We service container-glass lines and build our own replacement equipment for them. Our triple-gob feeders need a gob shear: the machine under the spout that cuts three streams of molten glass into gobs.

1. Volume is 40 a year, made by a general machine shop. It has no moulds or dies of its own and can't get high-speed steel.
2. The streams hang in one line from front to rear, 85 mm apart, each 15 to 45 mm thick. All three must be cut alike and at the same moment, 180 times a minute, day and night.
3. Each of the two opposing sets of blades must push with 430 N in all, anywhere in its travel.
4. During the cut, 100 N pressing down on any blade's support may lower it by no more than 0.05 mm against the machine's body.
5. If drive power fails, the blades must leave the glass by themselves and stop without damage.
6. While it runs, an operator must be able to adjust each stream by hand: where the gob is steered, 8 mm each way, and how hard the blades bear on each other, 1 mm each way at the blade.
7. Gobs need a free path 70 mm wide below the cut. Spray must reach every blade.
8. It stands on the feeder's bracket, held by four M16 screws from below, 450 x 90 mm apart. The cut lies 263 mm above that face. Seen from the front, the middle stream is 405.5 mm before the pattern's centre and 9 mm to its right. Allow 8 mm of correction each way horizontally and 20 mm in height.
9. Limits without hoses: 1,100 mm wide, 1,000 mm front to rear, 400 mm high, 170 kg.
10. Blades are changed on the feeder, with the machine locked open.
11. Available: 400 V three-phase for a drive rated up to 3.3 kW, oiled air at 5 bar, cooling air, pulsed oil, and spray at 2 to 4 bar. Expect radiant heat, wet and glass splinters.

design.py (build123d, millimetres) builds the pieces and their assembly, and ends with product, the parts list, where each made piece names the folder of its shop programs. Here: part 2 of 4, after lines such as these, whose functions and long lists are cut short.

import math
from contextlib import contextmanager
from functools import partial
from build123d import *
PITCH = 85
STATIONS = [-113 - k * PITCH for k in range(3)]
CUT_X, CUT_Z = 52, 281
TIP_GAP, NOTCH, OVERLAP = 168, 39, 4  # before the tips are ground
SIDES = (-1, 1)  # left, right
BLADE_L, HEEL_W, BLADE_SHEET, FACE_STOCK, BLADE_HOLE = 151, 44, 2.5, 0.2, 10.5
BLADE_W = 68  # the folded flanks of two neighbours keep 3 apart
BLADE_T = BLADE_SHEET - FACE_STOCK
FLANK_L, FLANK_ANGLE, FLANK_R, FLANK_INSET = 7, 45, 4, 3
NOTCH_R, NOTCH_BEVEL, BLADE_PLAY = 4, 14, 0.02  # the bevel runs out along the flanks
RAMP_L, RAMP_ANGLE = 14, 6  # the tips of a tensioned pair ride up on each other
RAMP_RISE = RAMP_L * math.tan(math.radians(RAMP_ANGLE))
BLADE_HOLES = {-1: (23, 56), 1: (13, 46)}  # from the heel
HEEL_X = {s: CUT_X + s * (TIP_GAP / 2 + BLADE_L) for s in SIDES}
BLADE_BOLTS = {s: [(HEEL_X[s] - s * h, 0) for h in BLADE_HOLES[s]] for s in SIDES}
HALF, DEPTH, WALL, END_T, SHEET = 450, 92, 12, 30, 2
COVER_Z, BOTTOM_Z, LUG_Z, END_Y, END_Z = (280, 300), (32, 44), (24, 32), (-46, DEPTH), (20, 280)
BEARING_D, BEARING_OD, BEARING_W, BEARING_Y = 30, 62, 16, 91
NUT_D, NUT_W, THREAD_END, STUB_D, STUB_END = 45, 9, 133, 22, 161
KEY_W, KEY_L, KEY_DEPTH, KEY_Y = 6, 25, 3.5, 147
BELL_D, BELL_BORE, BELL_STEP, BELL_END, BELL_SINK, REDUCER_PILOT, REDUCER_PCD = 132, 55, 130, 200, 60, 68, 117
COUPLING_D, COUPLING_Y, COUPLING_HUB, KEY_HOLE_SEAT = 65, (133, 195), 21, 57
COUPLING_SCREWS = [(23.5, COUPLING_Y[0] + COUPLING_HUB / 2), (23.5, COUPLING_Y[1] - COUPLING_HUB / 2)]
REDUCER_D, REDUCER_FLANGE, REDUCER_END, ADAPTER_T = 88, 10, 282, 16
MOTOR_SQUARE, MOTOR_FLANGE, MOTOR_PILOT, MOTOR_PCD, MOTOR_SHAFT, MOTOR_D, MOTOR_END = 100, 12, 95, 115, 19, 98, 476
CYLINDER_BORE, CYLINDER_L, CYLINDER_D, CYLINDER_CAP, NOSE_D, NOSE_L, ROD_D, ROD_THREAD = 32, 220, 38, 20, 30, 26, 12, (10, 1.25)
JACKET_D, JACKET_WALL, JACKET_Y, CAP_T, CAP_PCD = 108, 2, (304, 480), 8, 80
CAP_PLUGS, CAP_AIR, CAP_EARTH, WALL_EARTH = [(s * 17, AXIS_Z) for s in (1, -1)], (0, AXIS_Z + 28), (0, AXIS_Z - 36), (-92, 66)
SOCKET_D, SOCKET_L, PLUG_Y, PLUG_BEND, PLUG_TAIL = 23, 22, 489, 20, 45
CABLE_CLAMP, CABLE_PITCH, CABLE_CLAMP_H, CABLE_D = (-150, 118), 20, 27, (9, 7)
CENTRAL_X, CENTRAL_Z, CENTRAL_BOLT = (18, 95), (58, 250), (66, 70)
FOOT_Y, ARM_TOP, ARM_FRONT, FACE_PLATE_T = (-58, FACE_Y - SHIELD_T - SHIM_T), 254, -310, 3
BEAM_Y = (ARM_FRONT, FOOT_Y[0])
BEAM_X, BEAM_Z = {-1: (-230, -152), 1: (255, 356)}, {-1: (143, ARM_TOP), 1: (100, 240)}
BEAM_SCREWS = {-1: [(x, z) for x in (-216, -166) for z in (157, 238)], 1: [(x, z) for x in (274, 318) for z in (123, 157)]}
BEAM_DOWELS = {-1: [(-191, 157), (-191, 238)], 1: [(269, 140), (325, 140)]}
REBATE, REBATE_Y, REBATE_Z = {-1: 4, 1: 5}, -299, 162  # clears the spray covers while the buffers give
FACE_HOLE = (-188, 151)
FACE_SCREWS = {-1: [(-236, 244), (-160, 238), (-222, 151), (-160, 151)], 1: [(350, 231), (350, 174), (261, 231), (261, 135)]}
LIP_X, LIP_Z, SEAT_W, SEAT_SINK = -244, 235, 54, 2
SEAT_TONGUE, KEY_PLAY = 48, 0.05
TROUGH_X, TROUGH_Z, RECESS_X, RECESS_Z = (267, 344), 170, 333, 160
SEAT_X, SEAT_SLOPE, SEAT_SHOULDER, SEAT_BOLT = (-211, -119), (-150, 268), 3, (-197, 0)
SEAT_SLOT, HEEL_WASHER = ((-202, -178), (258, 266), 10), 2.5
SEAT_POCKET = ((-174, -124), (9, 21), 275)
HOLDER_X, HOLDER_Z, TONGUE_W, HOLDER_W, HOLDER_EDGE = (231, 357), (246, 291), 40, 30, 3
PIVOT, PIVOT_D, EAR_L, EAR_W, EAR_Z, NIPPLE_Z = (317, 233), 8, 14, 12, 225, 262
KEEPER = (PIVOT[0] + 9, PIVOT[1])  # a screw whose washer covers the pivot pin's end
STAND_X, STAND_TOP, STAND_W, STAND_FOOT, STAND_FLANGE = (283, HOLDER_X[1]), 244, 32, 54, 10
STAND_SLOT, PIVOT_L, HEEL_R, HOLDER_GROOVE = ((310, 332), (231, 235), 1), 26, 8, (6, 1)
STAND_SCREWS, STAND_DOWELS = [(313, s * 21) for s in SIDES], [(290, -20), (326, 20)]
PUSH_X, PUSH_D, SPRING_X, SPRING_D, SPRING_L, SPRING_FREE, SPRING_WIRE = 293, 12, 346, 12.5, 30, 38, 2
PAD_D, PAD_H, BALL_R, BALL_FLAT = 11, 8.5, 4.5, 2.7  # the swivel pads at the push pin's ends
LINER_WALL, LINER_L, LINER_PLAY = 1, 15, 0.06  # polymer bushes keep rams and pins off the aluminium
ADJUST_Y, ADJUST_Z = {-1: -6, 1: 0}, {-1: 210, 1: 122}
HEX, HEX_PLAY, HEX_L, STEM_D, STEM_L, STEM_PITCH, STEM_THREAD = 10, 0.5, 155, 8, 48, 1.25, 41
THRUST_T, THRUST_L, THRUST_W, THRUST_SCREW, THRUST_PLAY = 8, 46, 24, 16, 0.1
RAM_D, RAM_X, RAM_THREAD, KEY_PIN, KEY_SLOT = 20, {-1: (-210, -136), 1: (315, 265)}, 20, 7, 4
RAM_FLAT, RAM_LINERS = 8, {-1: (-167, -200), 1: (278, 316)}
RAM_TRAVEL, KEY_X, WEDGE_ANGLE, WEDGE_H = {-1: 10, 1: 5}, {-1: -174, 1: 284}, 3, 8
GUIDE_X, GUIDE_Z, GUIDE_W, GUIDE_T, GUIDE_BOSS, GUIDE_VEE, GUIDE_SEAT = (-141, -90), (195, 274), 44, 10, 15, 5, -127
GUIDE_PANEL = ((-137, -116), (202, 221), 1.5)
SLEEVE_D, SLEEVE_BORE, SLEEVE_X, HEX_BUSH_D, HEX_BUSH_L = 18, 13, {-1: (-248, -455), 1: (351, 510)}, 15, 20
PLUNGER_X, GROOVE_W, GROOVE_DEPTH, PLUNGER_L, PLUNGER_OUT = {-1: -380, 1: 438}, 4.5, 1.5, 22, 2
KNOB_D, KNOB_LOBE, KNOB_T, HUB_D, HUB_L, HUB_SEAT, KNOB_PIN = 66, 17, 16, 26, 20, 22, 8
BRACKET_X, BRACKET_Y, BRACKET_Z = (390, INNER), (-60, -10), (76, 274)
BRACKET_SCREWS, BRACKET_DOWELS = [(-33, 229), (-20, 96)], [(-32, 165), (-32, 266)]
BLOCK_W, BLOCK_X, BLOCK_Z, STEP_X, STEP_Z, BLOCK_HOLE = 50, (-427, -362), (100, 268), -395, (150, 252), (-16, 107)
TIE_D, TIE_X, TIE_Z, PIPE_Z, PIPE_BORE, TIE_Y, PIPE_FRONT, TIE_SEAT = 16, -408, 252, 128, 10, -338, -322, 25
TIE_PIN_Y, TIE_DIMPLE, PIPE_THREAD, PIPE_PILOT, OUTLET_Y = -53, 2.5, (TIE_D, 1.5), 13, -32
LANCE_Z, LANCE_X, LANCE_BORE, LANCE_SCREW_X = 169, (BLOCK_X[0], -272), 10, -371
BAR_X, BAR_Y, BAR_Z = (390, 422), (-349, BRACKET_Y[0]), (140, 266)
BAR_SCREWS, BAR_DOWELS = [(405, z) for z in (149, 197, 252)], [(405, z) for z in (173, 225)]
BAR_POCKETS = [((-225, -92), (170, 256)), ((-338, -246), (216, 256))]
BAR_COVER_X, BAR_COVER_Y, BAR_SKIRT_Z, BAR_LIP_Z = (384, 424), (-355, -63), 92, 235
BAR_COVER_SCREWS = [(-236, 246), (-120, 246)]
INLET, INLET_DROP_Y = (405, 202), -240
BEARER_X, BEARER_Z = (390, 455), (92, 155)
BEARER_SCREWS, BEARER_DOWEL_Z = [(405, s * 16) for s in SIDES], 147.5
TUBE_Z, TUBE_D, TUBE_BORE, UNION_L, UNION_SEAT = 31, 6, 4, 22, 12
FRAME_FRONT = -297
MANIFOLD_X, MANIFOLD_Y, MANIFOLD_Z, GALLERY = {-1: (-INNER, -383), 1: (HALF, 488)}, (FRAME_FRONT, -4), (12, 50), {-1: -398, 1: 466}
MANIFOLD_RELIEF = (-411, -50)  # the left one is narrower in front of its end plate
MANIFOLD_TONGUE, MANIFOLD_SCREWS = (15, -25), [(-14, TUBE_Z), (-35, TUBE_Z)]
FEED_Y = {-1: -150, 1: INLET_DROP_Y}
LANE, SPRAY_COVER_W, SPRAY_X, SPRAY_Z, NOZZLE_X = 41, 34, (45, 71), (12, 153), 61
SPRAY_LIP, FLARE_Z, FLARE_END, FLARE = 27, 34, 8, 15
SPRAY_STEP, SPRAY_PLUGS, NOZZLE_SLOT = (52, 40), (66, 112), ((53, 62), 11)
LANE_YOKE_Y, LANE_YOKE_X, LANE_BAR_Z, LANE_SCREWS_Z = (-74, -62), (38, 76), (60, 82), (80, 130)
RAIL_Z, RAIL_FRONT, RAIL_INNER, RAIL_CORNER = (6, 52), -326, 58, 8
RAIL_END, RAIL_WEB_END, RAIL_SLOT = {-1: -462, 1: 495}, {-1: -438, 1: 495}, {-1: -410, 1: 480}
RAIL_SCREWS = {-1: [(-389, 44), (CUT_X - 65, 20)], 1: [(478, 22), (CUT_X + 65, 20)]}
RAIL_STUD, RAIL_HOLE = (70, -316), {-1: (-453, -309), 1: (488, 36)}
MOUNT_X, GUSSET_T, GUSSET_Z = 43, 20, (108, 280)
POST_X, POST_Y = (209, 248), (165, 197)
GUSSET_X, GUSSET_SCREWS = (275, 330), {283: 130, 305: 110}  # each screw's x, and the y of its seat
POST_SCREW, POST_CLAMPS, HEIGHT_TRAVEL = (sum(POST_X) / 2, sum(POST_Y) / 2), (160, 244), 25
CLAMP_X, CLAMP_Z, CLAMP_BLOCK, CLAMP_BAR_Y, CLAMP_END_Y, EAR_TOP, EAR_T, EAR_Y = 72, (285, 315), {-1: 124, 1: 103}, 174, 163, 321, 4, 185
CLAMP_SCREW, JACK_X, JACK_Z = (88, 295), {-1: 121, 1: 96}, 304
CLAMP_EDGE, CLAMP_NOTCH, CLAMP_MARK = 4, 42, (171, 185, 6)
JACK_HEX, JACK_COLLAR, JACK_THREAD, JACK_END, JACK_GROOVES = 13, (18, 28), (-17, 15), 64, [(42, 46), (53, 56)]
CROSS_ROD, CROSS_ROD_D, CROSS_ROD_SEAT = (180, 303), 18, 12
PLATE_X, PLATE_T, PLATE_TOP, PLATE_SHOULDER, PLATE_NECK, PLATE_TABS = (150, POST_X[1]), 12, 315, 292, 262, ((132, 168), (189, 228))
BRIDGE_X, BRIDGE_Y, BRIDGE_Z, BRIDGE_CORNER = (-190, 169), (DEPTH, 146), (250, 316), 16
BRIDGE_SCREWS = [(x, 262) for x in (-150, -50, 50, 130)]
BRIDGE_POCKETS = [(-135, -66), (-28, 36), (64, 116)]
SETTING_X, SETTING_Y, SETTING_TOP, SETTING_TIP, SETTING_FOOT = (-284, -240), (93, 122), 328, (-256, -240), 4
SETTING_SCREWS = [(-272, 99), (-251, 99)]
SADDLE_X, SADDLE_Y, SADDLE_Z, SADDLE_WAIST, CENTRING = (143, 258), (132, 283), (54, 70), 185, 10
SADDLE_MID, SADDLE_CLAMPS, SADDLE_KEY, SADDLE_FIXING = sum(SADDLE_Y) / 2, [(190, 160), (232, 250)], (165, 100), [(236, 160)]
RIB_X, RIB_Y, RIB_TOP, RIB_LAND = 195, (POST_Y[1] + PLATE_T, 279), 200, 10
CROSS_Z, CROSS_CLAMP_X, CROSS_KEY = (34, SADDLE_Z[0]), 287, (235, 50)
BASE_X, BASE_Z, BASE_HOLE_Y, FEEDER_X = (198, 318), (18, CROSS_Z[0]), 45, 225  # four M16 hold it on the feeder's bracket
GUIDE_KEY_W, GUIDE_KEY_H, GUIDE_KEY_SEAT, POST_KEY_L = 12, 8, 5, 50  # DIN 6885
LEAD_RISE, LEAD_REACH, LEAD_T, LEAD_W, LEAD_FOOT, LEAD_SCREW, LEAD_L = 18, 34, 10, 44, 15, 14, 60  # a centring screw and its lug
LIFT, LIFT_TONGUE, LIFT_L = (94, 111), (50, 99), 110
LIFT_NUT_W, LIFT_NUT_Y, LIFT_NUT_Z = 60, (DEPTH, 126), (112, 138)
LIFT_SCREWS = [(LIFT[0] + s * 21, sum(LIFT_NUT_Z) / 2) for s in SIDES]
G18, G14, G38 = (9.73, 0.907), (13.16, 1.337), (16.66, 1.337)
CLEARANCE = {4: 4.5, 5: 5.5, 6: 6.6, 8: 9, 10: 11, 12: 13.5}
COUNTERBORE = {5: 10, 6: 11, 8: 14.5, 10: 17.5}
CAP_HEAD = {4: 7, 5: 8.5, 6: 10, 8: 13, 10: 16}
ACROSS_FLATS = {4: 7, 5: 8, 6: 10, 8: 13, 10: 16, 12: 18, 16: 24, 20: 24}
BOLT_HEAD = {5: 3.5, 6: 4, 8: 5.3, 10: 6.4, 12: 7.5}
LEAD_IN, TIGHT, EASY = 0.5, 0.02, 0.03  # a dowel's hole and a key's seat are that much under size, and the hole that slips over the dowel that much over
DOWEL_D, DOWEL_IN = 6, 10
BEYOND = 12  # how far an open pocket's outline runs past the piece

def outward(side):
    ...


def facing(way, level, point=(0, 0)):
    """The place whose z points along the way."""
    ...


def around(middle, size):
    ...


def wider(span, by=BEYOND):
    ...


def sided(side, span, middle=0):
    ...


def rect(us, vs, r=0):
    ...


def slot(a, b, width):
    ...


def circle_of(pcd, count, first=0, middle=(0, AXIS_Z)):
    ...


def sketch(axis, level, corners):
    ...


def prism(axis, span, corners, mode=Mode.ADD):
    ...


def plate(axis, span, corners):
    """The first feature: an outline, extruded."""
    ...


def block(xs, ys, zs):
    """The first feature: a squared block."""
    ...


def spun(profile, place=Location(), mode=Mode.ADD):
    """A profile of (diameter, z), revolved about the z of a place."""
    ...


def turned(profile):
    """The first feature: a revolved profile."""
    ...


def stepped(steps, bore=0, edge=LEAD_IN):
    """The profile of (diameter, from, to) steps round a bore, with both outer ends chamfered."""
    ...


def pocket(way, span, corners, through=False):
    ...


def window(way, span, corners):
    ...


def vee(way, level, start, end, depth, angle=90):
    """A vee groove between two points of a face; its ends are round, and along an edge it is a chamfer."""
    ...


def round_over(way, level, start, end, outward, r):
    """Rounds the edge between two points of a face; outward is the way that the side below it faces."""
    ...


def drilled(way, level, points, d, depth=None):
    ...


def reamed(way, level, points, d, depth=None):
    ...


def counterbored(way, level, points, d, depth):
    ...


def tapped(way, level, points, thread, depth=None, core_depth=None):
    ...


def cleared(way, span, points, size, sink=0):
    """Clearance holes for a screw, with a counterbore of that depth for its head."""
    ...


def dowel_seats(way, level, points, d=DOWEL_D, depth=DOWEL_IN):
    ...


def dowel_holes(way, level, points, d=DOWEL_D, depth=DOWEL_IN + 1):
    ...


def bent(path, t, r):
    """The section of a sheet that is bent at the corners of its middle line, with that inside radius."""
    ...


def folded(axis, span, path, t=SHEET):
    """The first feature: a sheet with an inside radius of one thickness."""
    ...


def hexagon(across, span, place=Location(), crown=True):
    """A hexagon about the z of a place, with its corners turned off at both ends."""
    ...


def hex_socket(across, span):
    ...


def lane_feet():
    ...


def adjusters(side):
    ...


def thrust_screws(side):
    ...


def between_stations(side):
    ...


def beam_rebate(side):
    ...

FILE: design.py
def make_right_beam():
    (left, right), (low, top), (front, back) = BEAM_X[1], BEAM_Z[1], BEAM_Y
    with BuildPart() as beam:
        block((left, right), BEAM_Y, (low, top))
        pocket("+z", (TROUGH_Z, top), rect(TROUGH_X, wider(BEAM_Y)))
        pocket("+z", (TROUGH_Z, top), rect(wider((TROUGH_X[1], right)), (STATIONS[-1] - STAND_W / 2 - 0.5, back + BEYOND)))
        pocket("+x", (RECESS_X, right), rect(wider(BEAM_Y), (low - BEYOND, RECESS_Z)))
        for y in between_stations(1):
            pocket("-z", (low, TROUGH_Z - 18), rect((left + REBATE[1] + 6, RECESS_X - 15), around(y, 54), 11))
        beam_rebate(1)
        reamed("+x", (left, RECESS_X), adjusters(1), RAM_D + 2 * LINER_WALL)
        tapped("+x", RECESS_X, thrust_screws(1), 5, 11)
        reamed("+z", (ADJUST_Z[1] + RAM_D / 4, TROUGH_Z), [(PUSH_X, y) for y in STATIONS], PUSH_D + 2 * LINER_WALL)
        tapped("-z", (low, ADJUST_Z[1] - RAM_D / 4), [(KEY_X[1], y) for y in STATIONS], 10)
        tapped("+z", TROUGH_Z, [(x, y + v) for y in STATIONS for x, v in STAND_SCREWS], 5, 12)
        dowel_seats("+z", TROUGH_Z, [(x, y + v) for y in STATIONS for x, v in STAND_DOWELS])
        tapped("+y", back, BEAM_SCREWS[1], 8, 18)
        dowel_seats("+y", back, BEAM_DOWELS[1], 8, 12)
        tapped("-y", front, FACE_SCREWS[1][2:], 6, 12)
        tapped("-y", (front, STATIONS[-1] - STAND_W / 2 - 0.5), FACE_SCREWS[1][:2], 6)
    return beam.part


def make_face_plate(side):
    (left, right), (low, top), ys = BEAM_X[side], BEAM_Z[side], (ARM_FRONT - FACE_PLATE_T, ARM_FRONT)
    if side < 0:
        corners = [(LIP_X, top - SEAT_SINK), (LIP_X, LIP_Z), (left, LIP_Z), (left, low), (right, low), (right, top - SEAT_SINK)]
    else:
        corners = [(left, top), (left, low), (RECESS_X, low), (RECESS_X, RECESS_Z), (right, RECESS_Z), (right, top)]
    with BuildPart() as face:
        plate("y", ys, [(*p, 1) for p in corners])
        cleared("-y", ys, FACE_SCREWS[side], 6)
        if side < 0:
            drilled("-y", ys, [FACE_HOLE], 5)
    return face.part


def notch_edge():
    """The cutting edge, with the metal on its left; the heel is at x = 0."""
    tip, apex = BLADE_W / 2, NOTCH
    for _ in range(20):  # the rounded root lies NOTCH behind the tips
        apex = NOTCH + NOTCH_R / math.sin(math.atan2(tip, apex)) - NOTCH_R
    return [(BLADE_L, -tip), (BLADE_L - apex, 0, NOTCH_R), (BLADE_L, tip)]


def notch_outline(setback):
    """The notch as it lies that far behind the cutting edge."""
    _, (apex, _, _), (_, tip) = notch_edge()
    half = math.atan2(tip, BLADE_L - apex)
    root, reach = apex - setback / math.sin(half), BLADE_L + NOTCH
    wide = (reach - root) * math.tan(half)
    return [(reach, -wide), (reach, wide), (root, 0, NOTCH_R + setback)]


def flank_lines():
    """Where the two folded flanks leave the web, each with the web on its left."""
    ends = [[Vector(0, s * HEEL_W / 2), Vector(BLADE_L, s * BLADE_W / 2)][::-s] for s in SIDES]
    return [(a + (b - a).normalized() * FLANK_INSET, b - (b - a).normalized() * FLANK_INSET) for a, b in ends]


def make_blade(side):  # the cutting face is z = 0; the upper blade lies above it, the lower one below
    up, turn = -side, math.radians(FLANK_ANGLE)
    zs, middle, setback = sided(up, (-FACE_STOCK, BLADE_T)), up * (BLADE_T - BLADE_SHEET / 2), (FLANK_R + BLADE_SHEET / 2) * math.tan(turn / 2)
    flank = [(-1, middle), (setback, middle), (setback + (setback + FLANK_L) * math.cos(turn), middle + up * (setback + FLANK_L) * math.sin(turn))]
    with BuildPart() as blade:
        plate("z", zs, [(0, -HEEL_W / 2), *notch_edge(), (0, HEEL_W / 2)])
        drilled("+z", zs, [(x, 0) for x in BLADE_HOLES[side]], BLADE_HOLE)
        for a, b in flank_lines():
            run = (b - a).normalized()
            section = Plane(a, x_dir=(run.Y, -run.X, 0), z_dir=(0, 0, 1)).location * sketch("y", 0, bent(flank, BLADE_SHEET, FLANK_R))
            extrude(section, amount=(b - a).length, dir=run)
        ground = [(-1, 0), (BLADE_L - RAMP_L, 0), (BLADE_L + RAMP_L, 2 * RAMP_RISE), (BLADE_L + RAMP_L, -1), (-1, -1)]
        prism("y", around(0, 2 * BLADE_W), [(x, up * z) for x, z in ground], Mode.SUBTRACT)
        loft([sketch("z", up * z, notch_outline(z / math.tan(math.radians(NOTCH_BEVEL)))) for z in (-FACE_STOCK, FLANK_L + BLADE_SHEET)], ruled=True, mode=Mode.SUBTRACT)
    return blade.part


def make_blade_seat():
    (heel, toe), ys, low, top = SEAT_X, around(0, SEAT_W), ARM_TOP - SEAT_SINK, CUT_Z + SEAT_SHOULDER
    xs, zs, depth = SEAT_SLOT
    with BuildPart() as seat:
        plate("y", ys, [(heel, low), (SEAT_SLOPE[0], low), (toe, SEAT_SLOPE[1]), (toe, top), (heel, top)])
        pocket("+z", (CUT_Z, top), rect((HEEL_X[-1], toe + BEYOND), wider(ys)))
        pocket("-y", (ys[0], ys[0] + depth), rect(xs, zs, 4))
        for s in SIDES:
            pocket("-z", (low, SEAT_POCKET[2]), rect(SEAT_POCKET[0], sided(s, SEAT_POCKET[1]), 5.5))
            pocket("-z", (low, ARM_TOP + 0.2), rect(wider(SEAT_X), sided(s, (SEAT_TONGUE / 2, SEAT_W / 2 + BEYOND))))
        cleared("+z", (low, top), [SEAT_BOLT], 10)
        tapped("+z", (low, CUT_Z), BLADE_BOLTS[-1], 10)
    return seat.part


def make_blade_holder():
    (toe, heel), (low, top), ys, ear = HOLDER_X, HOLDER_Z, around(0, TONGUE_W), around(PIVOT[0], EAR_L)
    shoulder, under = HEEL_X[1], CUT_Z - BLADE_PLAY
    with BuildPart() as holder:
        block(HOLDER_X, ys, (EAR_Z, top))
        for us, vs in (((toe - BEYOND, ear[0]), wider(ys)), ((ear[1], heel + BEYOND), wider(ys)), *[(wider(ear), sided(s, (EAR_W / 2, TONGUE_W))) for s in SIDES]):
            pocket("-z", (EAR_Z, low), rect(us, vs))
        pocket("-z", (low, under), rect((toe - BEYOND, shoulder), wider(ys)))
        for s, way in zip(SIDES, ("-y", "+y")):
            pocket(way, sided(s, (HOLDER_W / 2, TONGUE_W / 2)), rect((shoulder, heel + BEYOND), wider((EAR_Z, top))))
            round_over(way, s * HOLDER_W / 2, (heel, low), (heel, top), "+x", HEEL_R)
            vee("+z", top, (toe - HOLDER_EDGE, s * TONGUE_W / 2), (shoulder + HOLDER_EDGE, s * TONGUE_W / 2), HOLDER_EDGE)
            vee("+z", top, (shoulder + 2 * HOLDER_EDGE, s * HOLDER_W / 2), (heel + HOLDER_EDGE, s * HOLDER_W / 2), HOLDER_EDGE)
        pocket("+z", (top - HOLDER_GROOVE[1], top), rect((shoulder, shoulder + HOLDER_GROOVE[0]), wider(ys)))
        vee("+z", top, (toe, ys[0] - HOLDER_EDGE), (toe, ys[1] + HOLDER_EDGE), HOLDER_EDGE)
        tapped("-z", (under, top), BLADE_BOLTS[1], 10)
        reamed("-y", around(0, EAR_W), [PIVOT], PIVOT_D + 0.03)
        tapped("+x", heel, [(0, NIPPLE_Z)], 6, 8)  # grease runs from the nipple down to the pivot
        drilled("+x", heel, [(0, NIPPLE_Z)], 4, heel - PIVOT[0] + 2)
        drilled("-z", EAR_Z, [(PIVOT[0], 0)], 4, NIPPLE_Z - EAR_Z)
    return holder.part


def make_holder_stand():
    ys = around(0, STAND_FOOT)
    with BuildPart() as stand:
        block(STAND_X, ys, (TROUGH_Z, STAND_TOP))
        for s, way in zip(SIDES, ("-y", "+y")):
            pocket(way, sided(s, (STAND_W / 2, STAND_FOOT / 2)), rect(wider(STAND_X), (TROUGH_Z + STAND_FLANGE, STAND_TOP + BEYOND)))
            pocket(way, sided(s, (STAND_W / 2, STAND_FOOT / 2)), rect((TROUGH_X[1] - 1, STAND_X[1] + BEYOND), wider((TROUGH_Z, STAND_TOP))))
            round_over(way, s * STAND_W / 2, (STAND_X[1], TROUGH_Z), (STAND_X[1], STAND_TOP), "+x", HEEL_R)
        pocket("+z", (EAR_Z - 2, STAND_TOP), rect(around(PIVOT[0], EAR_L + 11), around(0, EAR_W + 0.1), 4.5))
        reamed("+y", STAND_W / 2, [PIVOT], PIVOT_D - TIGHT, PIVOT_L)
        pocket("-y", (-STAND_W / 2, STAND_SLOT[2] - STAND_W / 2), rect(*STAND_SLOT[:2], 2))
        tapped("+y", (0, STAND_W / 2), [KEEPER], 5)
        reamed("+z", (TROUGH_Z, STAND_TOP), [(PUSH_X, 0)], PUSH_D + 2 * LINER_WALL)
        counterbored("+z", STAND_TOP, [(SPRING_X, 0)], SPRING_D + 0.8, STAND_TOP - HOLDER_Z[0] + SPRING_L)
        cleared("-z", (TROUGH_Z, TROUGH_Z + STAND_FLANGE), STAND_SCREWS, 5)
        dowel_holes("-z", (TROUGH_Z, TROUGH_Z + STAND_FLANGE), STAND_DOWELS)
    return stand.part


def wedge_top():
    """Where the lower pad stands, with the flat of its ball lying on the wedge."""
    return ADJUST_Z[1] + WEDGE_H + BALL_FLAT / math.cos(math.radians(WEDGE_ANGLE)) - BALL_FLAT


def make_push_pin():  # aluminium, so that it grows with the beam and the stand
    length = HOLDER_Z[0] - wedge_top() - 2 * PAD_H
    with BuildPart() as pin:
        turned(stepped([(PUSH_D - LINER_PLAY, 0, length)]))
        tapped("-z", 0, [(0, 0)], 6, 10)
        tapped("+z", length, [(0, 0)], 6, 10)
    return pin.part


def make_holder_spring():
    with BuildPart() as spring:
        turned(stepped([(SPRING_D, 0, SPRING_L)], SPRING_D - 2 * SPRING_WIRE, edge=0))
    return spring.part


def make_ram(side):  # z runs from the spindle's end inward; x is down on the left and up on the right
    length, key = abs(RAM_X[side][1] - RAM_X[side][0]), abs(KEY_X[side] - RAM_X[side][0])
    with BuildPart() as ram:
        turned(stepped([(RAM_D - LINER_PLAY, 0, length)]))
        tapped("-z", (0, RAM_THREAD), [(0, 0)], STEM_D)
        if side < 0:
            tapped("+z", length, [(0, 0)], 10, 19, core_depth=length - RAM_THREAD)
            pocket("-x", (-RAM_D / 2, -RAM_FLAT), rect(wider(around(0, RAM_D)), (GUIDE_X[0] - RAM_X[side][0] - 0.5, length + BEYOND)))  # keeps the drop guide upright
        else:
            drilled("+z", length, [(0, 0)], 8.5, length - RAM_THREAD)
            rise = lambda z: WEDGE_H + (z - RAM_X[side][0] + PUSH_X) * math.tan(math.radians(WEDGE_ANGLE))
            prism("y", around(0, RAM_D), [(rise(0), 0), (RAM_D, 0), (RAM_D, length), (rise(length), length)], Mode.SUBTRACT)
        pocket("-x", (-RAM_D / 2, KEY_SLOT - RAM_D / 2), slot(*[(0, z) for z in around(key, 2 * RAM_TRAVEL[side])], KEY_PIN + KEY_PLAY))
    return ram.part


def make_drop_guide():
    (back, face), (low, top), ys, (y, z) = GUIDE_X, GUIDE_Z, around(0, GUIDE_W), (ADJUST_Y[-1], ADJUST_Z[-1])
    with BuildPart() as guide:
        plate("y", ys, [(back, low), (face, low), (face, top), (face - GUIDE_T, top), (face - GUIDE_T, z + GUIDE_BOSS, 8.5), (back, z + GUIDE_BOSS)])
        vee("+x", face, (0, z), (0, top + BEYOND), GUIDE_VEE, 120)
        cleared("+x", GUIDE_X, [(y, z)], 10, sink=face - GUIDE_SEAT)
        pocket("-x", (back, RAM_X[-1][1]), rect(around(y, RAM_D), (z - RAM_D / 2, z + RAM_FLAT + 0.02), 3.5))
        pocket("-y", (ys[0], ys[0] + GUIDE_PANEL[2]), rect(*GUIDE_PANEL[:2], 3.5))
    return guide.part


def make_spindle():  # its hexagon slides in the knob's sleeve over the whole stroke
    with BuildPart() as spindle:
        turned([(0, -STEM_L), (STEM_D - 1.6, -STEM_L), (STEM_D, 0.8 - STEM_L), (STEM_D, 0), (HEX + 2, 0), (HEX + 2, HEX_L - 1.5), (HEX - 1, HEX_L), (0, HEX_L)])
        prism("z", (-STEM_L, HEX_L), circle_of(HEX / math.cos(math.pi / 6), 6, middle=(0, 0)), Mode.INTERSECT)
    return spindle.part


def make_thrust_plate():
    with BuildPart() as thrust:
        plate("z", (0, THRUST_T), rect(around(0, THRUST_W), around(0, THRUST_L), 4))
        drilled("+z", (0, THRUST_T), [(0, 0)], STEM_D + 0.1)
        cleared("+z", (0, THRUST_T), [(0, s * THRUST_SCREW) for s in SIDES], 5)
    return thrust.part


# ---- Fixed parts of the adjusters ----

def sleeve_length(side):
    return abs(SLEEVE_X[side][1] - SLEEVE_X[side][0])


def make_sleeve(side):
    length, (a, b), d, e = sleeve_length(side), around(abs(PLUNGER_X[side] - SLEEVE_X[side][0]), GROOVE_W), SLEEVE_D - 0.06, LEAD_IN
    with BuildPart() as sleeve:
        outer = stepped([(d, 0, a), (SLEEVE_D - 2 * GROOVE_DEPTH, a, b), (d, b, length)], edge=0.3)[1:-1]
        turned([(HEX_BUSH_D, 0), *outer, (SLEEVE_BORE, length), (SLEEVE_BORE, HEX_BUSH_L), (HEX_BUSH_D, HEX_BUSH_L)])
        drilled("+y", around(0, SLEEVE_D), [(0, length - KNOB_PIN)], 4)
    return sleeve.part


def make_hexagon_bush():
    with BuildPart() as bush:
        turned(stepped([(HEX_BUSH_D - 0.1, 0, HEX_BUSH_L)]))
        hex_socket(HEX + HEX_PLAY, (0, HEX_BUSH_L))
    return bush.part


def make_side_bracket(side):
    xs, inside, front = sided(side, BRACKET_X), outward(-side), BRACKET_Y[0]
    with BuildPart() as bracket:
        block(xs, BRACKET_Y, BRACKET_Z)
        cleared(inside, xs, BRACKET_SCREWS, 8)
        reamed(inside, xs, BRACKET_DOWELS, DOWEL_D - TIGHT)
        if side < 0:
            reamed("-y", front, [(TIE_X, TIE_Z)], TIE_D + EASY, TIE_SEAT)
            dowel_seats("-x", xs[0], [(TIE_PIN_Y, TIE_Z)], 4, 24)
            reamed("-y", front, [(TIE_X, PIPE_Z)], TIE_D + 0.05, PIPE_PILOT)
            tapped("-y", front + PIPE_PILOT, [(TIE_X, PIPE_Z)], PIPE_THREAD, TIE_SEAT - PIPE_PILOT + 2.5, core_depth=OUTLET_Y + 4 - front - PIPE_PILOT)
            tapped(inside, (TIE_X + TIE_D / 4, xs[1]), [(TIE_PIN_Y, PIPE_Z)], 6)  # locks the pipe, on the dry side of its thread
            tapped("-z", BRACKET_Z[0], [(TIE_X, OUTLET_Y)], G18, 9)  # spray from the pipe down to the manifold's hose
            drilled("-z", BRACKET_Z[0], [(TIE_X, OUTLET_Y)], 6, PIPE_Z - BRACKET_Z[0])
        else:
            cleared("+y", BRACKET_Y, BAR_SCREWS, 8, sink=30)
            dowel_holes("-y", front, BAR_DOWELS)
    return bracket.part


def make_left_block():  # y = 0 is the adjuster's axis
    (outer, inner), (low, top), ys = BLOCK_X, BLOCK_Z, around(0, BLOCK_W)
    with BuildPart() as upright:
        block(BLOCK_X, ys, BLOCK_Z)
        for zs in ((STEP_Z[1], top + BEYOND), (low - BEYOND, STEP_Z[0])):
            pocket("+x", (STEP_X, inner), rect(wider(ys), zs))
        reamed("-y", ys, [(TIE_X, TIE_Z), (TIE_X, PIPE_Z)], TIE_D + 0.05)
        reamed("+x", BLOCK_X, [(0, ADJUST_Z[-1])], SLEEVE_D)
        reamed("+x", BLOCK_X, [(0, LANCE_Z)], SLEEVE_D + 0.05)
        drilled("+x", STEP_X, [BLOCK_HOLE], 4, 8)
        vee("-y", ys[0], *[(STEP_X, z) for z in STEP_Z], 0.5)  # the seam between post and head
        tapped("+z", (ADJUST_Z[-1] + SLEEVE_D / 4, STEP_Z[1]), [(PLUNGER_X[-1], 0)], 10)
        tapped("-x", (outer, TIE_X - TIE_D / 4), [(0, TIE_Z)], 10)
        tapped("-z", (STEP_Z[0], LANCE_Z - SLEEVE_D / 4), [(LANCE_SCREW_X, 0)], 6)
    return upright.part


def make_tie_rod():
    with BuildPart() as rod:
        turned(stepped([(TIE_D, 0, BRACKET_Y[0] + TIE_SEAT - TIE_Y)], edge=1))
        counterbored("-x", -TIE_D / 2, [(0, y - TIE_Y) for y, _ in adjusters(-1)], KEY_PIN + KEY_PLAY, TIE_DIMPLE)  # these space the blocks
        dowel_holes("-x", around(0, TIE_D), [(0, TIE_PIN_Y - TIE_Y)], 4)
    return rod.part


def make_spray_pipe():  # its rear end is threaded
    with BuildPart() as pipe:
        turned(stepped([(TIE_D, 0, BRACKET_Y[0] + TIE_SEAT - PIPE_FRONT)], PIPE_BORE, edge=1))
        tapped("-z", 0, [(0, 0)], (12, 1.5), 12)
    return pipe.part


def make_lance():
    length = LANCE_X[1] - LANCE_X[0]
    with BuildPart() as lance:
        turned(stepped([(SLEEVE_D, 0, length)], LANCE_BORE, edge=0))
        tapped("-z", 0, [(0, 0)], (12, 1.5), 12)
        tapped("+z", length, [(0, 0)], (12, 1.5), 12)
    return lance.part


def make_right_bar():
    (left, right), (low, top) = BAR_X, BAR_Z
    with BuildPart() as bar:
        block(BAR_X, BAR_Y, BAR_Z)
        for ys, zs in BAR_POCKETS:
            pocket("-x", (left, right - 10), rect(ys, zs, 9))
        vee("+z", top, (right, BAR_Y[0] - BEYOND), (right, BAR_Y[1] + BEYOND), SHEET)
        tapped("+y", BAR_Y[1], BAR_SCREWS, 8, 18)
        dowel_seats("+y", BAR_Y[1], BAR_DOWELS)
        dowel_seats("+x", right, [(y, BEARER_DOWEL_Z) for y in STATIONS])
        tapped("-y", BAR_Y[0], [INLET], G38, 12)
        drilled("-y", BAR_Y[0], [INLET], 10, INLET_DROP_Y - BAR_Y[0] + 8)
        tapped("-z", low, [(INLET[0], INLET_DROP_Y)], G18, 9, core_depth=INLET[1] - low)
        tapped("-z", low, [(x, y + v) for y in STATIONS for x, v in BEARER_SCREWS], 8, 18)
        tapped("+x", (right - 10, right), BAR_COVER_SCREWS[1:], 5)
        tapped("+x", right, BAR_COVER_SCREWS[:1], 5, 10)
    return bar.part


def make_bar_cover():
    (left, right), top = wider(BAR_COVER_X, -SHEET / 2), BAR_Z[1] + SHEET / 2
    with BuildPart() as cover:
        folded("y", BAR_COVER_Y, [(left, BAR_SKIRT_Z), (left, top), (right, top), (right, BAR_LIP_Z)])
        for y, z in adjusters(1):
            window("-x", around(left, SHEET), slot((y, BAR_SKIRT_Z - BEYOND), (y, z), SLEEVE_D + 4))
        cleared("+x", around(right, SHEET), BAR_COVER_SCREWS, 5)
    return cover.part


def make_right_block():
    ys, (low, top) = around(0, BLOCK_W), BEARER_Z
    with BuildPart() as bearer:
        block(BEARER_X, ys, BEARER_Z)
        pocket("+z", (BAR_Z[0], top), rect((BEARER_X[0] - BEYOND, BAR_X[1]), wider(ys)))
        reamed("+x", BEARER_X, [(0, ADJUST_Z[1])], SLEEVE_D)
        dowel_holes("-x", BAR_X[1], [(0, BEARER_DOWEL_Z)])
        cleared("-z", (low, BAR_Z[0]), BEARER_SCREWS, 8, sink=9)
        tapped("-z", (low, ADJUST_Z[1] - SLEEVE_D / 4), [(PLUNGER_X[1], 0)], 10)
    return bearer.part


# ---- Spray frames ----

def tube_ports(side):
    """The x of the manifold's and the spray bar's faces that the feed tubes run between."""
    return MANIFOLD_X[side][side < 0], CUT_X + side * SPRAY_X[1]


def make_manifold(side):
    xs, (front, back), inside = MANIFOLD_X[side], MANIFOLD_Y, "+x" if side < 0 else "-x"
    with BuildPart() as manifold:
        block(xs, MANIFOLD_Y, MANIFOLD_Z)
        tapped("-y", front, [(GALLERY[side], TUBE_Z)], G38, 13, core_depth=STATIONS[0] - front + 6)
        tapped(inside, tube_ports(side)[0], [(y, TUBE_Z) for y in STATIONS], G18, 8, core_depth=abs(tube_ports(side)[0] - GALLERY[side]) - 4)
        tapped("+z", MANIFOLD_Z[1], [(GALLERY[side], FEED_Y[side])], G18, 9, core_depth=MANIFOLD_Z[1] - TUBE_Z - 5)
        if side < 0:
            pocket("-x", (xs[0], MANIFOLD_RELIEF[0]), rect((front - BEYOND, MANIFOLD_RELIEF[1]), wider(MANIFOLD_Z)))
        pocket("+x", (xs[0] + MANIFOLD_TONGUE[0], xs[1]), rect((MANIFOLD_TONGUE[1], back + BEYOND), wider(MANIFOLD_Z)))
        cleared("+x", (xs[0], xs[0] + MANIFOLD_TONGUE[0]), MANIFOLD_SCREWS[:1], 8)
        cleared("+x", xs, MANIFOLD_SCREWS[1:], 8, sink=xs[1] - xs[0] - MANIFOLD_TONGUE[0])
        tapped("-y", front, RAIL_SCREWS[side][:1], 6, 12)
    return manifold.part


def make_spray_bar(side):
    xs, ys, (low, top), nozzle = sided(side, SPRAY_X, CUT_X), (FRAME_FRONT, LANE_YOKE_Y[0]), SPRAY_Z, CUT_X + side * NOZZLE_X
    lane, outside = ("+x", "-x") if side < 0 else ("-x", "+x")
    with BuildPart() as bar:
        block(xs, ys, SPRAY_Z)
        pocket(lane, sided(side, (SPRAY_X[0], SPRAY_STEP[0]), CUT_X), rect(wider(ys), (low - BEYOND, SPRAY_STEP[1])))
        for y in between_stations(1):
            pocket(lane, sided(side, (SPRAY_X[0], SPRAY_X[1] - 5), CUT_X), rect(around(y, PITCH - 22), (SPRAY_STEP[1] + 8, top - 8), 9))
        tapped("+z", top, [(nozzle, y) for y in STATIONS], G18, 10, core_depth=top - TUBE_Z)
        tapped(outside, tube_ports(side)[1], [(y, TUBE_Z) for y in STATIONS], G18, 8, core_depth=SPRAY_X[1] - NOZZLE_X + 2)
        tapped("-y", ys[0], [(nozzle, z) for z in SPRAY_PLUGS], G18, 10, core_depth=STATIONS[-1] - ys[0])
        tapped("-y", ys[0], RAIL_SCREWS[side][1:], 6, 12)
        tapped("+y", ys[1], [(lane_feet()[side > 0][0], z) for z in LANE_SCREWS_Z], 6, 14)
    return bar.part


def make_spray_cover(side):
    inner, outer, top = LANE + SHEET / 2, LANE + SPRAY_COVER_W - SHEET / 2, SPRAY_Z[1] + SHEET / 2
    path = [(inner + (FLARE_Z - FLARE_END) * math.tan(math.radians(FLARE)), FLARE_END), (inner, FLARE_Z), (inner, top), (outer, top), (outer, top - SPRAY_LIP)]
    with BuildPart() as cover:
        folded("y", (FRAME_FRONT, LANE_YOKE_Y[0] - 0.5), [(CUT_X + side * x, z) for x, z in path])
        for y in STATIONS:
            window("+z", around(top, SHEET), slot(*[(CUT_X + side * x, y) for x in NOZZLE_SLOT[0]], NOZZLE_SLOT[1]))
    return cover.part


def make_feed_tube(side):
    outer, inner = tube_ports(side)
    with BuildPart() as tube:
        turned(stepped([(TUBE_D, 0, abs(outer - inner) - 2 * (UNION_L - UNION_SEAT))], TUBE_BORE, edge=0))
    return tube.part


def make_lane_yoke():
    (inner, outer), low, top = LANE_YOKE_X, LUG_Z[1], SPRAY_Z[1] + 4
    half = [(inner, LANE_BAR_Z[0], 3), (inner, low, 0), (outer, low, 0), (outer, top, 0), (inner, top, 0), (inner, LANE_BAR_Z[1], 3)]
    with BuildPart() as yoke:
        plate("y", LANE_YOKE_Y, [(CUT_X + s * x, z, r) for s in (1, -1) for x, z, r in half[::s]])
        cleared("+y", LANE_YOKE_Y, [(x, z) for x, _ in lane_feet() for z in LANE_SCREWS_Z], 6, sink=7)
        cleared("+y", LANE_YOKE_Y, [CENTRAL_BOLT], 8)
        tapped("-z", low, lane_feet(), 6, 16)
    return yoke.part


def make_central_shield():
    ys = (LANE_YOKE_Y[1], LANE_YOKE_Y[1] + SHEET)
    with BuildPart() as shield:
        plate("y", ys, rect(CENTRAL_X, CENTRAL_Z, 1))
        cleared("-y", ys, [CENTRAL_BOLT], 8)
    return shield.part

def make_front_rail(side):
    inner, end, (low, top), web = CUT_X + side * RAIL_INNER, RAIL_END[side], RAIL_Z, FRAME_FRONT - SHEET / 2
    flange, slot_y = (low, low + SHEET), (RAIL_FRONT + web) / 2
    with BuildPart() as rail:
        folded("x", (inner, end), [(web, top), (web, low + SHEET / 2), (RAIL_FRONT, low + SHEET / 2)])
        for x, way in ((inner, side), (end, -side)):
            window("+z", flange, [(x - way, RAIL_FRONT - 1), (x + way * (RAIL_CORNER - 1), RAIL_FRONT - 1), (x - way, RAIL_FRONT + RAIL_CORNER - 1)])
        if RAIL_WEB_END[side] != end:
            window("+z", RAIL_Z, rect((end + side, RAIL_WEB_END[side]), (web - 3 * SHEET, FRAME_FRONT + 1)))
        window("+z", flange, rect(around(RAIL_SLOT[side] - 4 * (side > 0), 20), around(slot_y - 1, 8), 4))
        cleared("+z", flange, [(CUT_X + side * RAIL_STUD[0], RAIL_STUD[1])], 4)
        cleared("-y", around(web, SHEET), RAIL_SCREWS[side], 6)
        drilled(*(("+z", flange) if side < 0 else ("-y", around(web, SHEET))), [RAIL_HOLE[side]], 4)
    return rail.part


# ---- Rear bracket ----

def make_gusset():  # the right one, with x from the bracket's middle; turned over it is a left one
    (inner, outer), (left, right), back, zs = GUSSET_X, POST_X, POST_Y[1], (0, GUSSET_T)
    with BuildPart() as gusset:
        plate("z", zs, [(inner, DEPTH), (outer, DEPTH), (right, DEPTH + outer - right, 5), (right, back), (left, back), (left, DEPTH + inner - left)])
        cleared("+z", zs, [POST_SCREW], 10)
        for x, seat in GUSSET_SCREWS.items():
            pocket("+y", (seat, DEPTH + outer - x + COUNTERBORE[8] / 2), slot((x, GUSSET_T / 2), (x, GUSSET_T / 2), COUNTERBORE[8]))
            cleared("-y", (DEPTH, seat), [(x, GUSSET_T / 2)], 8)
        tapped("-z", 0, [(MOUNT_X - x, y) for x, y in SETTING_SCREWS], 5, 10)
    return gusset.part


def long_hole(middle, axis, half, width):
    """A slot along the first or second coordinate, with its centres that far from the middle."""
    return slot(*[[v + s * half * (k == axis) for k, v in enumerate(middle)] for s in SIDES], width)


def key_seat(middle, axis, length):
    return long_hole(middle, axis, (length - GUIDE_KEY_W + TIGHT) / 2, GUIDE_KEY_W - TIGHT)


def make_post():
    zs = (GUSSET_Z[0] + GUSSET_T, GUSSET_Z[1])
    with BuildPart() as post:
        block(around(0, POST_X[1] - POST_X[0]), POST_Y, zs)
        tapped("+z", zs[1], [(0, POST_SCREW[1])], 10, 22)
        tapped("-z", zs[0], [(0, POST_SCREW[1])], 10, 18)
        tapped("+y", POST_Y[1], [(0, z) for z in POST_CLAMPS], 10, 22)
        pocket("+y", (POST_Y[1] - GUIDE_KEY_SEAT, POST_Y[1]), key_seat((0, sum(POST_CLAMPS) / 2), 1, POST_KEY_L))
    return post.part


def make_rear_clamp(side):
    xs = lambda *span: sided(side, span, MOUNT_X)
    (low, top), (front, back), end = CLAMP_Z, (BRIDGE_Y[1], POST_Y[1]), POST_X
    with BuildPart() as clamp:
        block(xs(CLAMP_X, end[1]), (front, back), (low, EAR_TOP))
        for us, vs in ((xs(CLAMP_X - BEYOND, end[0]), wider((front, back))), (wider(xs(*end)), (front - BEYOND, EAR_Y)), (xs(*wider(end, -EAR_T)), wider((EAR_Y, back)))):
            pocket("+z", (top, EAR_TOP), rect(us, vs))
        pocket("-y", (front, CLAMP_END_Y), rect(xs(CLAMP_BLOCK[side], end[1] + BEYOND), wider(CLAMP_Z)))
        pocket("-y", (CLAMP_END_Y, CLAMP_BAR_Y), rect(xs(CLAMP_BLOCK[side], end[0]), wider(CLAMP_Z)))
        vee("+z", top, *[(x, CLAMP_BAR_Y) for x in xs(CLAMP_BLOCK[side] + 2 * CLAMP_EDGE, end[0] - 2 * CLAMP_EDGE)], CLAMP_EDGE)
        vee("+z", top, *[(MOUNT_X + side * CLAMP_MARK[0] + s * CLAMP_MARK[2], CLAMP_MARK[1] - s * CLAMP_MARK[2]) for s in SIDES], 1.5)
        if side < 0:
            x = MOUNT_X - CLAMP_BLOCK[side]
            pocket("+z", (top - CLAMP_EDGE, top), [(x - 1, front - BEYOND), (x + CLAMP_NOTCH + BEYOND, front - BEYOND), (x - 1, front + CLAMP_NOTCH + 1, 2)])
        pocket("-z", (low, COVER_Z[1]), rect(xs(end[0] - 1, end[1] + BEYOND), wider((front, back))))
        cleared("+z", (COVER_Z[1], top), [(MOUNT_X + side * POST_SCREW[0], POST_SCREW[1])], 10, sink=9)
        tapped("-y", front, [(MOUNT_X + side * CLAMP_SCREW[0], CLAMP_SCREW[1])], 8, 17)
        tapped("+y", back, [(MOUNT_X + side * JACK_X[side], JACK_Z)], 10, 19)
        counterbored("+x" if side < 0 else "-x", MOUNT_X + side * CLAMP_X, [CROSS_ROD], CROSS_ROD_D + 0.1, CROSS_ROD_SEAT)
    return clamp.part


def make_cross_rod():
    with BuildPart() as rod:
        turned(stepped([(CROSS_ROD_D, 0, 2 * (CLAMP_X + CROSS_ROD_SEAT) - 0.5)], edge=0))
    return rod.part


def make_bridge():
    (left, right), (front, back) = BRIDGE_X, BRIDGE_Y
    with BuildPart() as bridge:
        plate("z", BRIDGE_Z, [(left, front), (right, front), (right, back), (left + BRIDGE_CORNER, back), (left, back - BRIDGE_CORNER)])
        for xs in BRIDGE_POCKETS:
            pocket("+y", (front + 8, back), rect(xs, wider(BRIDGE_Z, -8), 11))
        cleared("+y", BRIDGE_Y, BRIDGE_SCREWS, 8, sink=back - front - 14)
        cleared("-y", BRIDGE_Y, [(MOUNT_X + s * CLAMP_SCREW[0], CLAMP_SCREW[1]) for s in SIDES], 8, sink=back - front - 15)
    return bridge.part


def make_jack_screw():  # z = 0 is the clamp's rear face; run out against the feeder's bracket, it steadies the shear
    levels = [JACK_THREAD[0], *[z for span in JACK_GROOVES for z in span], JACK_END]
    with BuildPart() as jack:
        turned(stepped([(8 if k % 2 else 10, *levels[k:k + 2]) for k in range(len(levels) - 1)], edge=1))
        hexagon(JACK_HEX, JACK_COLLAR, crown=False)
    return jack.part


def make_setting_lug():
    (left, right), (front, back), low = SETTING_X, SETTING_Y, COVER_Z[1]
    foot = low + SETTING_FOOT
    with BuildPart() as lug:
        plate("y", SETTING_Y, [(left, low), (right, low), (right, SETTING_TOP), (SETTING_TIP[0], SETTING_TOP), (SETTING_TIP[0] - 18, foot, 12), (left, foot)])
        pocket("+z", (foot, SETTING_TOP), rect(wider(SETTING_X), (front - BEYOND, back - 8)))
        cleared("+z", (low, foot), SETTING_SCREWS, 5)
    return lug.part


# ---- Mount: three slides, each with a key, a captive screw and clamp bolts of its own ----

def travel_slot(middle, axis, travel, size, width=None):
    """A slot in which a screw of that size moves so far each way."""
    width = width or CLEARANCE[size]
    return long_hole(middle, axis, travel - (width - size) / 2, width)


def key_groove(way, level, middle, axis, length):
    pocket(way, (level, level + GUIDE_KEY_H - GUIDE_KEY_SEAT + 0.3), long_hole(middle, axis, (length - GUIDE_KEY_W) / 2 + CENTRING + 1, GUIDE_KEY_W + KEY_PLAY))


def both_sides(points):
    return [(MOUNT_X + s * x, y) for s in SIDES for x, y in points]


def cross_clamps():
    return both_sides([(CROSS_CLAMP_X, SADDLE_MID + s * BASE_HOLE_Y) for s in SIDES])


def wings(outer):
    """The outline of two wings that a bar joins in front."""
    inner, (front, back) = SADDLE_X[0], SADDLE_Y
    half = [(outer, front, 8), (outer, back, 8), (inner, back, 8), (inner, SADDLE_WAIST, 12)]
    return [(MOUNT_X + s * x, y, r) for s in (1, -1) for x, y, r in half[::s]]


def make_mount_plate():  # the right one, with x from the bracket's middle and y from its own middle
    ys, (inner, outer), low, top, ((a, b), (c, d)) = around(0, PLATE_T), PLATE_X, SADDLE_Z[1], PLATE_TOP, PLATE_TABS
    with BuildPart() as mount:
        plate("y", ys, [(inner, low), (outer, low), (outer, PLATE_SHOULDER), (d, PLATE_SHOULDER), (d, top), (c, top), (c, PLATE_SHOULDER), (b, PLATE_SHOULDER), (b, top), (a, top),
                        (a, PLATE_SHOULDER), (inner, PLATE_NECK, 10)])
        pocket("+y", ys, travel_slot((POST_SCREW[0], sum(POST_CLAMPS) / 2), 1, HEIGHT_TRAVEL + (POST_CLAMPS[1] - POST_CLAMPS[0]) / 2, 10, GUIDE_KEY_W + KEY_PLAY))
    return mount.part


def make_mount_rib():
    (front, back), low = RIB_Y, SADDLE_Z[1]
    with BuildPart() as rib:
        plate("x", around(0, PLATE_T), [(front + RIB_LAND, low), (back, low), (back, low + RIB_LAND), (front + RIB_LAND, RIB_TOP), (front, RIB_TOP), (front, low + RIB_LAND)])
    return rib.part


def make_saddle():
    front, (width, tip) = SADDLE_Y[0], LIFT_TONGUE
    left, right = around(LIFT[0], width)
    with BuildPart() as saddle:
        plate("z", SADDLE_Z, [*wings(SADDLE_X[1]), (left, front, 8), (left, tip, 8), (right, tip, 8), (right, front, 8)])
        for p in both_sides(SADDLE_CLAMPS):
            window("+z", SADDLE_Z, travel_slot(p, 1, CENTRING, 12))
        key_groove("-z", SADDLE_Z[0], (MOUNT_X + SADDLE_KEY[0], SADDLE_MID), 1, SADDLE_KEY[1])
        drilled("+z", SADDLE_Z, [LIFT], 12.2)
        cleared("+z", SADDLE_Z, both_sides(SADDLE_FIXING), 6)  # they hold it for milling
        tapped("+y", SADDLE_WAIST, [(MOUNT_X, sum(SADDLE_Z) / 2)], 10, LEAD_L - LEAD_REACH + CENTRING + 3)
    return saddle.part


def make_cross_plate():
    middle = sum(CROSS_Z) / 2
    with BuildPart() as cross:
        plate("z", CROSS_Z, wings(BASE_X[1]))
        for p in cross_clamps():
            pocket("+z", CROSS_Z, travel_slot(p, 0, CENTRING, 12))
        pocket("+z", (CROSS_Z[1] - GUIDE_KEY_SEAT, CROSS_Z[1]), key_seat((MOUNT_X + SADDLE_KEY[0], SADDLE_MID), 1, SADDLE_KEY[1]))
        for p in both_sides([(CROSS_KEY[0], SADDLE_MID)]):
            key_groove("-z", CROSS_Z[0], p, 0, CROSS_KEY[1])
        tapped("+z", CROSS_Z, both_sides(SADDLE_CLAMPS), 12)
        tapped("+x", MOUNT_X + BASE_X[1], [(SADDLE_MID, middle)], 10, LEAD_L - LEAD_REACH + CENTRING + 3)
        tapped("+y", SADDLE_WAIST, [(MOUNT_X + s * LEAD_SCREW, middle) for s in SIDES], 8, 19)
    return cross.part


def make_base_plate():  # the right one, with x from the bracket's middle and y from its own middle
    with BuildPart() as base:
        plate("z", BASE_Z, rect(BASE_X, [y - SADDLE_MID for y in SADDLE_Y], 8))
        pocket("+z", (BASE_Z[1] - GUIDE_KEY_SEAT, BASE_Z[1]), key_seat((CROSS_KEY[0], 0), 0, CROSS_KEY[1]))
        tapped("+z", BASE_Z, [(CROSS_CLAMP_X, s * BASE_HOLE_Y) for s in SIDES], 12)
        tapped("+z", BASE_Z, [(FEEDER_X, s * BASE_HOLE_Y) for s in SIDES], 16)
        tapped("+x", BASE_X[1], [(s * LEAD_SCREW, sum(BASE_Z) / 2) for s in SIDES], 8, 19)
    return base.part


def make_centring_lug():  # z points away from the plate's edge, and x down
    xs, ys, neck = (-LEAD_RISE - 12, LEAD_FOOT / 2), around(0, LEAD_W), LEAD_REACH - LEAD_T
    with BuildPart() as lug:
        block(xs, ys, (0, LEAD_REACH))
        pocket("-z", (0, neck), rect((xs[0] - BEYOND, -LEAD_FOOT / 2), wider(ys)))
        drilled("+z", (neck, LEAD_REACH), [(-LEAD_RISE, 0)], 10.2)
        cleared("+z", (0, LEAD_REACH), [(0, s * LEAD_SCREW) for s in SIDES], 8)
    return lug.part


def make_height_nut():
    with BuildPart() as lift:
        block(around(LIFT[0], LIFT_NUT_W), LIFT_NUT_Y, LIFT_NUT_Z)
        tapped("+z", LIFT_NUT_Z, [LIFT], 12)
        cleared("+y", LIFT_NUT_Y, LIFT_SCREWS, 8)
    return lift.part


# ---- Bought parts: z is the axis, the face that bears lies on z = 0, a thread points to -z ----

def shank(d, length):
    tip = min(0.12 * d, 0.6)
    return [(0, -length), (d - 2 * tip, -length), (d, tip - length), (d, 0)]


def make_cap_screw(d, length):
    with BuildPart() as screw:
        spun([*shank(d, length), (CAP_HEAD[d], 0), (CAP_HEAD[d], 0.9 * d), (CAP_HEAD[d] - 0.2 * d, d), (0, d)])
        hex_socket(0.8 * d, (0.45 * d, d))
    return screw.part


def make_hexagon_bolt(d, length):
    with BuildPart() as bolt:
        spun([*shank(d, length), (0, 0)])
        hexagon(ACROSS_FLATS[d], (0, BOLT_HEAD[d]))
    return bolt.part


def make_set_screw(d, length):
    with BuildPart() as screw:
        spun([*shank(d, length), (0, 0)])
        hex_socket(d / 2, (-0.55 * d, 0))
    return screw.part


def make_nut(d, height):
    with BuildPart() as nut:
        hexagon(ACROSS_FLATS[d], (0, height))
        Cylinder(d / 2, 3 * height, mode=Mode.SUBTRACT)
    return nut.part


def make_round(steps, bore=0, edge=0, hexagons=(), socket=None):
    """Any bought part of round steps (diameter, from, to) and hexagons (across flats, from, to)."""
    with BuildPart() as part:
        spun(stepped(steps, 0, edge))
        for across, *span in hexagons:
            hexagon(across, span)
        if socket:
            hex_socket(socket[0], socket[1:])
        for d, *span in bore if isinstance(bore, list) else [(bore, steps[0][1], steps[-1][2])] * bool(bore):
            spun(stepped([(d, *span)], edge=0), mode=Mode.SUBTRACT)
    return part.part


def make_dog_screw(length):  # z = 0 is the dog's tip
    with BuildPart() as screw:
        spun(stepped([(KEY_PIN, 0, 5), (10, 5, length)]))
        hex_socket(5, (length - 5, length))
    return screw.part


def make_cable_clamp():
    with BuildPart() as clamp:
        block(around(CABLE_CLAMP[0], 30), (DEPTH, DEPTH + CABLE_CLAMP_H), around(CABLE_CLAMP[1], 36))
        cleared("+y", (DEPTH, DEPTH + CABLE_CLAMP_H), [CABLE_CLAMP], 6)
        for d, p in zip(CABLE_D, cable_ways()):
            drilled("+x", around(CABLE_CLAMP[0], 30), [p], d)
    return clamp.part


def cable_ways():
    return [(DEPTH + CABLE_CLAMP_H / 2, CABLE_CLAMP[1] + s * CABLE_PITCH / 2) for s in SIDES]


def make_ring_terminal():
    with BuildPart() as terminal:
        spun(stepped([(10, 0, 0.8)], 5.3, 0))
        prism("z", (0, 0.8), rect((4, 9), around(0, 4)))
        spun(stepped([(4, 8, 15)], edge=0), facing("+x", 0, (0, 2)))
    return terminal.part


def make_key():
    with BuildPart() as key:
        prism("x", (STUB_D / 2 - KEY_DEPTH, STUB_D / 2 - KEY_DEPTH + KEY_W), rect(around(0, KEY_W), around(KEY_Y, KEY_L), KEY_W / 2))
    return key.part


def make_guide_key(length):  # it lies along y on z = 0
    with BuildPart() as key:
        prism("z", (0, GUIDE_KEY_H), rect(around(0, GUIDE_KEY_W), around(0, length), GUIDE_KEY_W / 2))
    return key.part


def make_slotted_nut():
    with BuildPart() as nut:
        spun(stepped([(NUT_D - 6, 0, 1.5), (NUT_D, 1.5, NUT_W)], BEARING_D))
        with PolarLocations(NUT_D / 2, 4):
            Box(4, 5, 3 * NUT_W, mode=Mode.SUBTRACT)
    return nut.part


def make_coupling():
    front, back = COUPLING_Y
    with BuildPart() as coupling:
        spun(stepped([(COUPLING_D, front, front + COUPLING_HUB), (COUPLING_D - 1, front + COUPLING_HUB, back - COUPLING_HUB), (COUPLING_D, back - COUPLING_HUB, back)], STUB_D))
        prism("z", COUPLING_Y, rect((0, STUB_D / 2 + 2.8), around(0, KEY_W)), Mode.SUBTRACT)
        counterbored("-y", -COUPLING_D / 2, COUPLING_SCREWS, 13.5, 18)
    return coupling.part


def make_reducer_case():
    flange, adapter = BELL_END + REDUCER_FLANGE, REDUCER_END - ADAPTER_T
    with BuildPart() as case:
        spun(stepped([(REDUCER_PILOT - 0.03, BELL_END - 4, BELL_END), (BELL_D, BELL_END, flange), (REDUCER_D, flange, adapter)], STUB_D + 0.2))
        prism("z", (adapter, REDUCER_END), rect(around(0, MOTOR_SQUARE), around(0, MOTOR_SQUARE), 8))
        counterbored("+z", REDUCER_END, [(0, 0)], MOTOR_PILOT, 3.5)
        counterbored("+z", REDUCER_END, [(0, 0)], 60, REDUCER_END - flange)
        cleared("+z", (BELL_END, flange), circle_of(REDUCER_PCD, 4, middle=(0, 0)), 6)
        tapped("+z", (adapter, REDUCER_END), circle_of(MOTOR_PCD, 4, 45, (0, 0)), 8)
    return case.part


def make_reducer_output():
    nose, carrier = STUB_END + 6, BELL_END + REDUCER_FLANGE + 0.1
    with BuildPart() as output:
        spun(stepped([(STUB_D, nose, carrier), (59.8, carrier, carrier + 26)]))
        prism("x", (0, STUB_D / 2 + 2.5), rect(around(0, KEY_W), (nose + 2, COUPLING_Y[1]), KEY_W / 2))
    return output.part


def make_reducer_input():
    sun, hub = BELL_END + REDUCER_FLANGE + 26.6, REDUCER_END - 6
    with BuildPart() as clamp:
        spun(stepped([(59.8, sun, sun + 8), (40, sun + 8, hub)], edge=0))
        counterbored("+z", hub, [(0, 0)], MOTOR_SHAFT, 32)
        prism("z", (hub - 16, hub), rect((0, 20), around(0, 1.5)), Mode.SUBTRACT)
    return clamp.part


def make_motor_case():
    flange = REDUCER_END + MOTOR_FLANGE
    with BuildPart() as case:
        spun(stepped([(MOTOR_PILOT - 0.03, REDUCER_END - 3, REDUCER_END), (MOTOR_D, REDUCER_END, MOTOR_END)]))
        prism("z", (REDUCER_END, flange), rect(around(0, MOTOR_SQUARE + 1), around(0, MOTOR_SQUARE + 1), 8))
        with Locations(*[(*p, MOTOR_END) for p in circle_of(CAP_PCD, 4, 45, (0, 0))]):
            Cylinder(6, JACKET_Y[1] - MOTOR_END, align=(Align.CENTER, Align.CENTER, Align.MIN))
        with Locations(*[(x, 0, MOTOR_END) for x, _ in CAP_PLUGS]):
            Cylinder(SOCKET_D / 2, SOCKET_L, align=(Align.CENTER, Align.CENTER, Align.MIN))
        spun(stepped([(MOTOR_SHAFT + 0.1, REDUCER_END - 3, flange + 10), (56, flange + 10, MOTOR_END - 40), (MOTOR_SHAFT + 0.1, MOTOR_END - 40, MOTOR_END - 10)], edge=0), mode=Mode.SUBTRACT)
        cleared("+z", (REDUCER_END, flange), circle_of(MOTOR_PCD, 4, 45, (0, 0)), 8)
        counterbored("+z", JACKET_Y[1], circle_of(CAP_PCD, 4, 45, (0, 0)), 6, 18)
    return case.part


def make_motor_plug():  # its tail points along y
    with BuildPart() as plug:
        spun(stepped([(SOCKET_D + 4, 0, 12), (SOCKET_D + 1, 12, PLUG_BEND + 12)], edge=1))
        spun(stepped([(20, 0, PLUG_TAIL)], edge=1), facing("+y", 0, (0, PLUG_BEND)))
        counterbored("-z", 0, [(0, 0)], SOCKET_D, MOTOR_END + SOCKET_L - PLUG_Y)
    return plug.part


def make_cylinder_body():  # z = 0 is the shoulder behind the nose
    with BuildPart() as body:
        spun(stepped([(NOSE_D, -NOSE_L, 0), (CYLINDER_D, 0, CYLINDER_CAP), (CYLINDER_BORE + 1.6, CYLINDER_CAP, CYLINDER_L - CYLINDER_CAP), (CYLINDER_D, CYLINDER_L - CYLINDER_CAP, CYLINDER_L)]))
        spun(stepped([(ROD_D + 0.1, -NOSE_L, CYLINDER_CAP), (CYLINDER_BORE, CYLINDER_CAP, CYLINDER_L - CYLINDER_CAP), (6, CYLINDER_L - CYLINDER_CAP, CYLINDER_L - 11), (G18[0], CYLINDER_L - 11, CYLINDER_L)], edge=0), mode=Mode.SUBTRACT)
        counterbored("+y", CYLINDER_D / 2, [(0, CYLINDER_CAP / 2)], G18[0], 11)
        drilled("+z", CYLINDER_CAP, [(0, 10)], 4, CYLINDER_CAP / 2)
    return body.part


def make_pad_ball():  # about its centre, with the flat toward -z
    with BuildPart() as ball:
        Sphere(BALL_R)
        split(bisect_by=Plane.XY.offset(-BALL_FLAT))
    return ball.part


def make_pad_body():  # z = 0 is the flat of its ball
    with BuildPart() as pad:
        spun(stepped([(PAD_D, 1.5, PAD_H), (6, PAD_H, PAD_H + 8)]))
        with Locations((0, 0, BALL_FLAT)):
            Sphere(BALL_R, mode=Mode.SUBTRACT)
    return pad.part
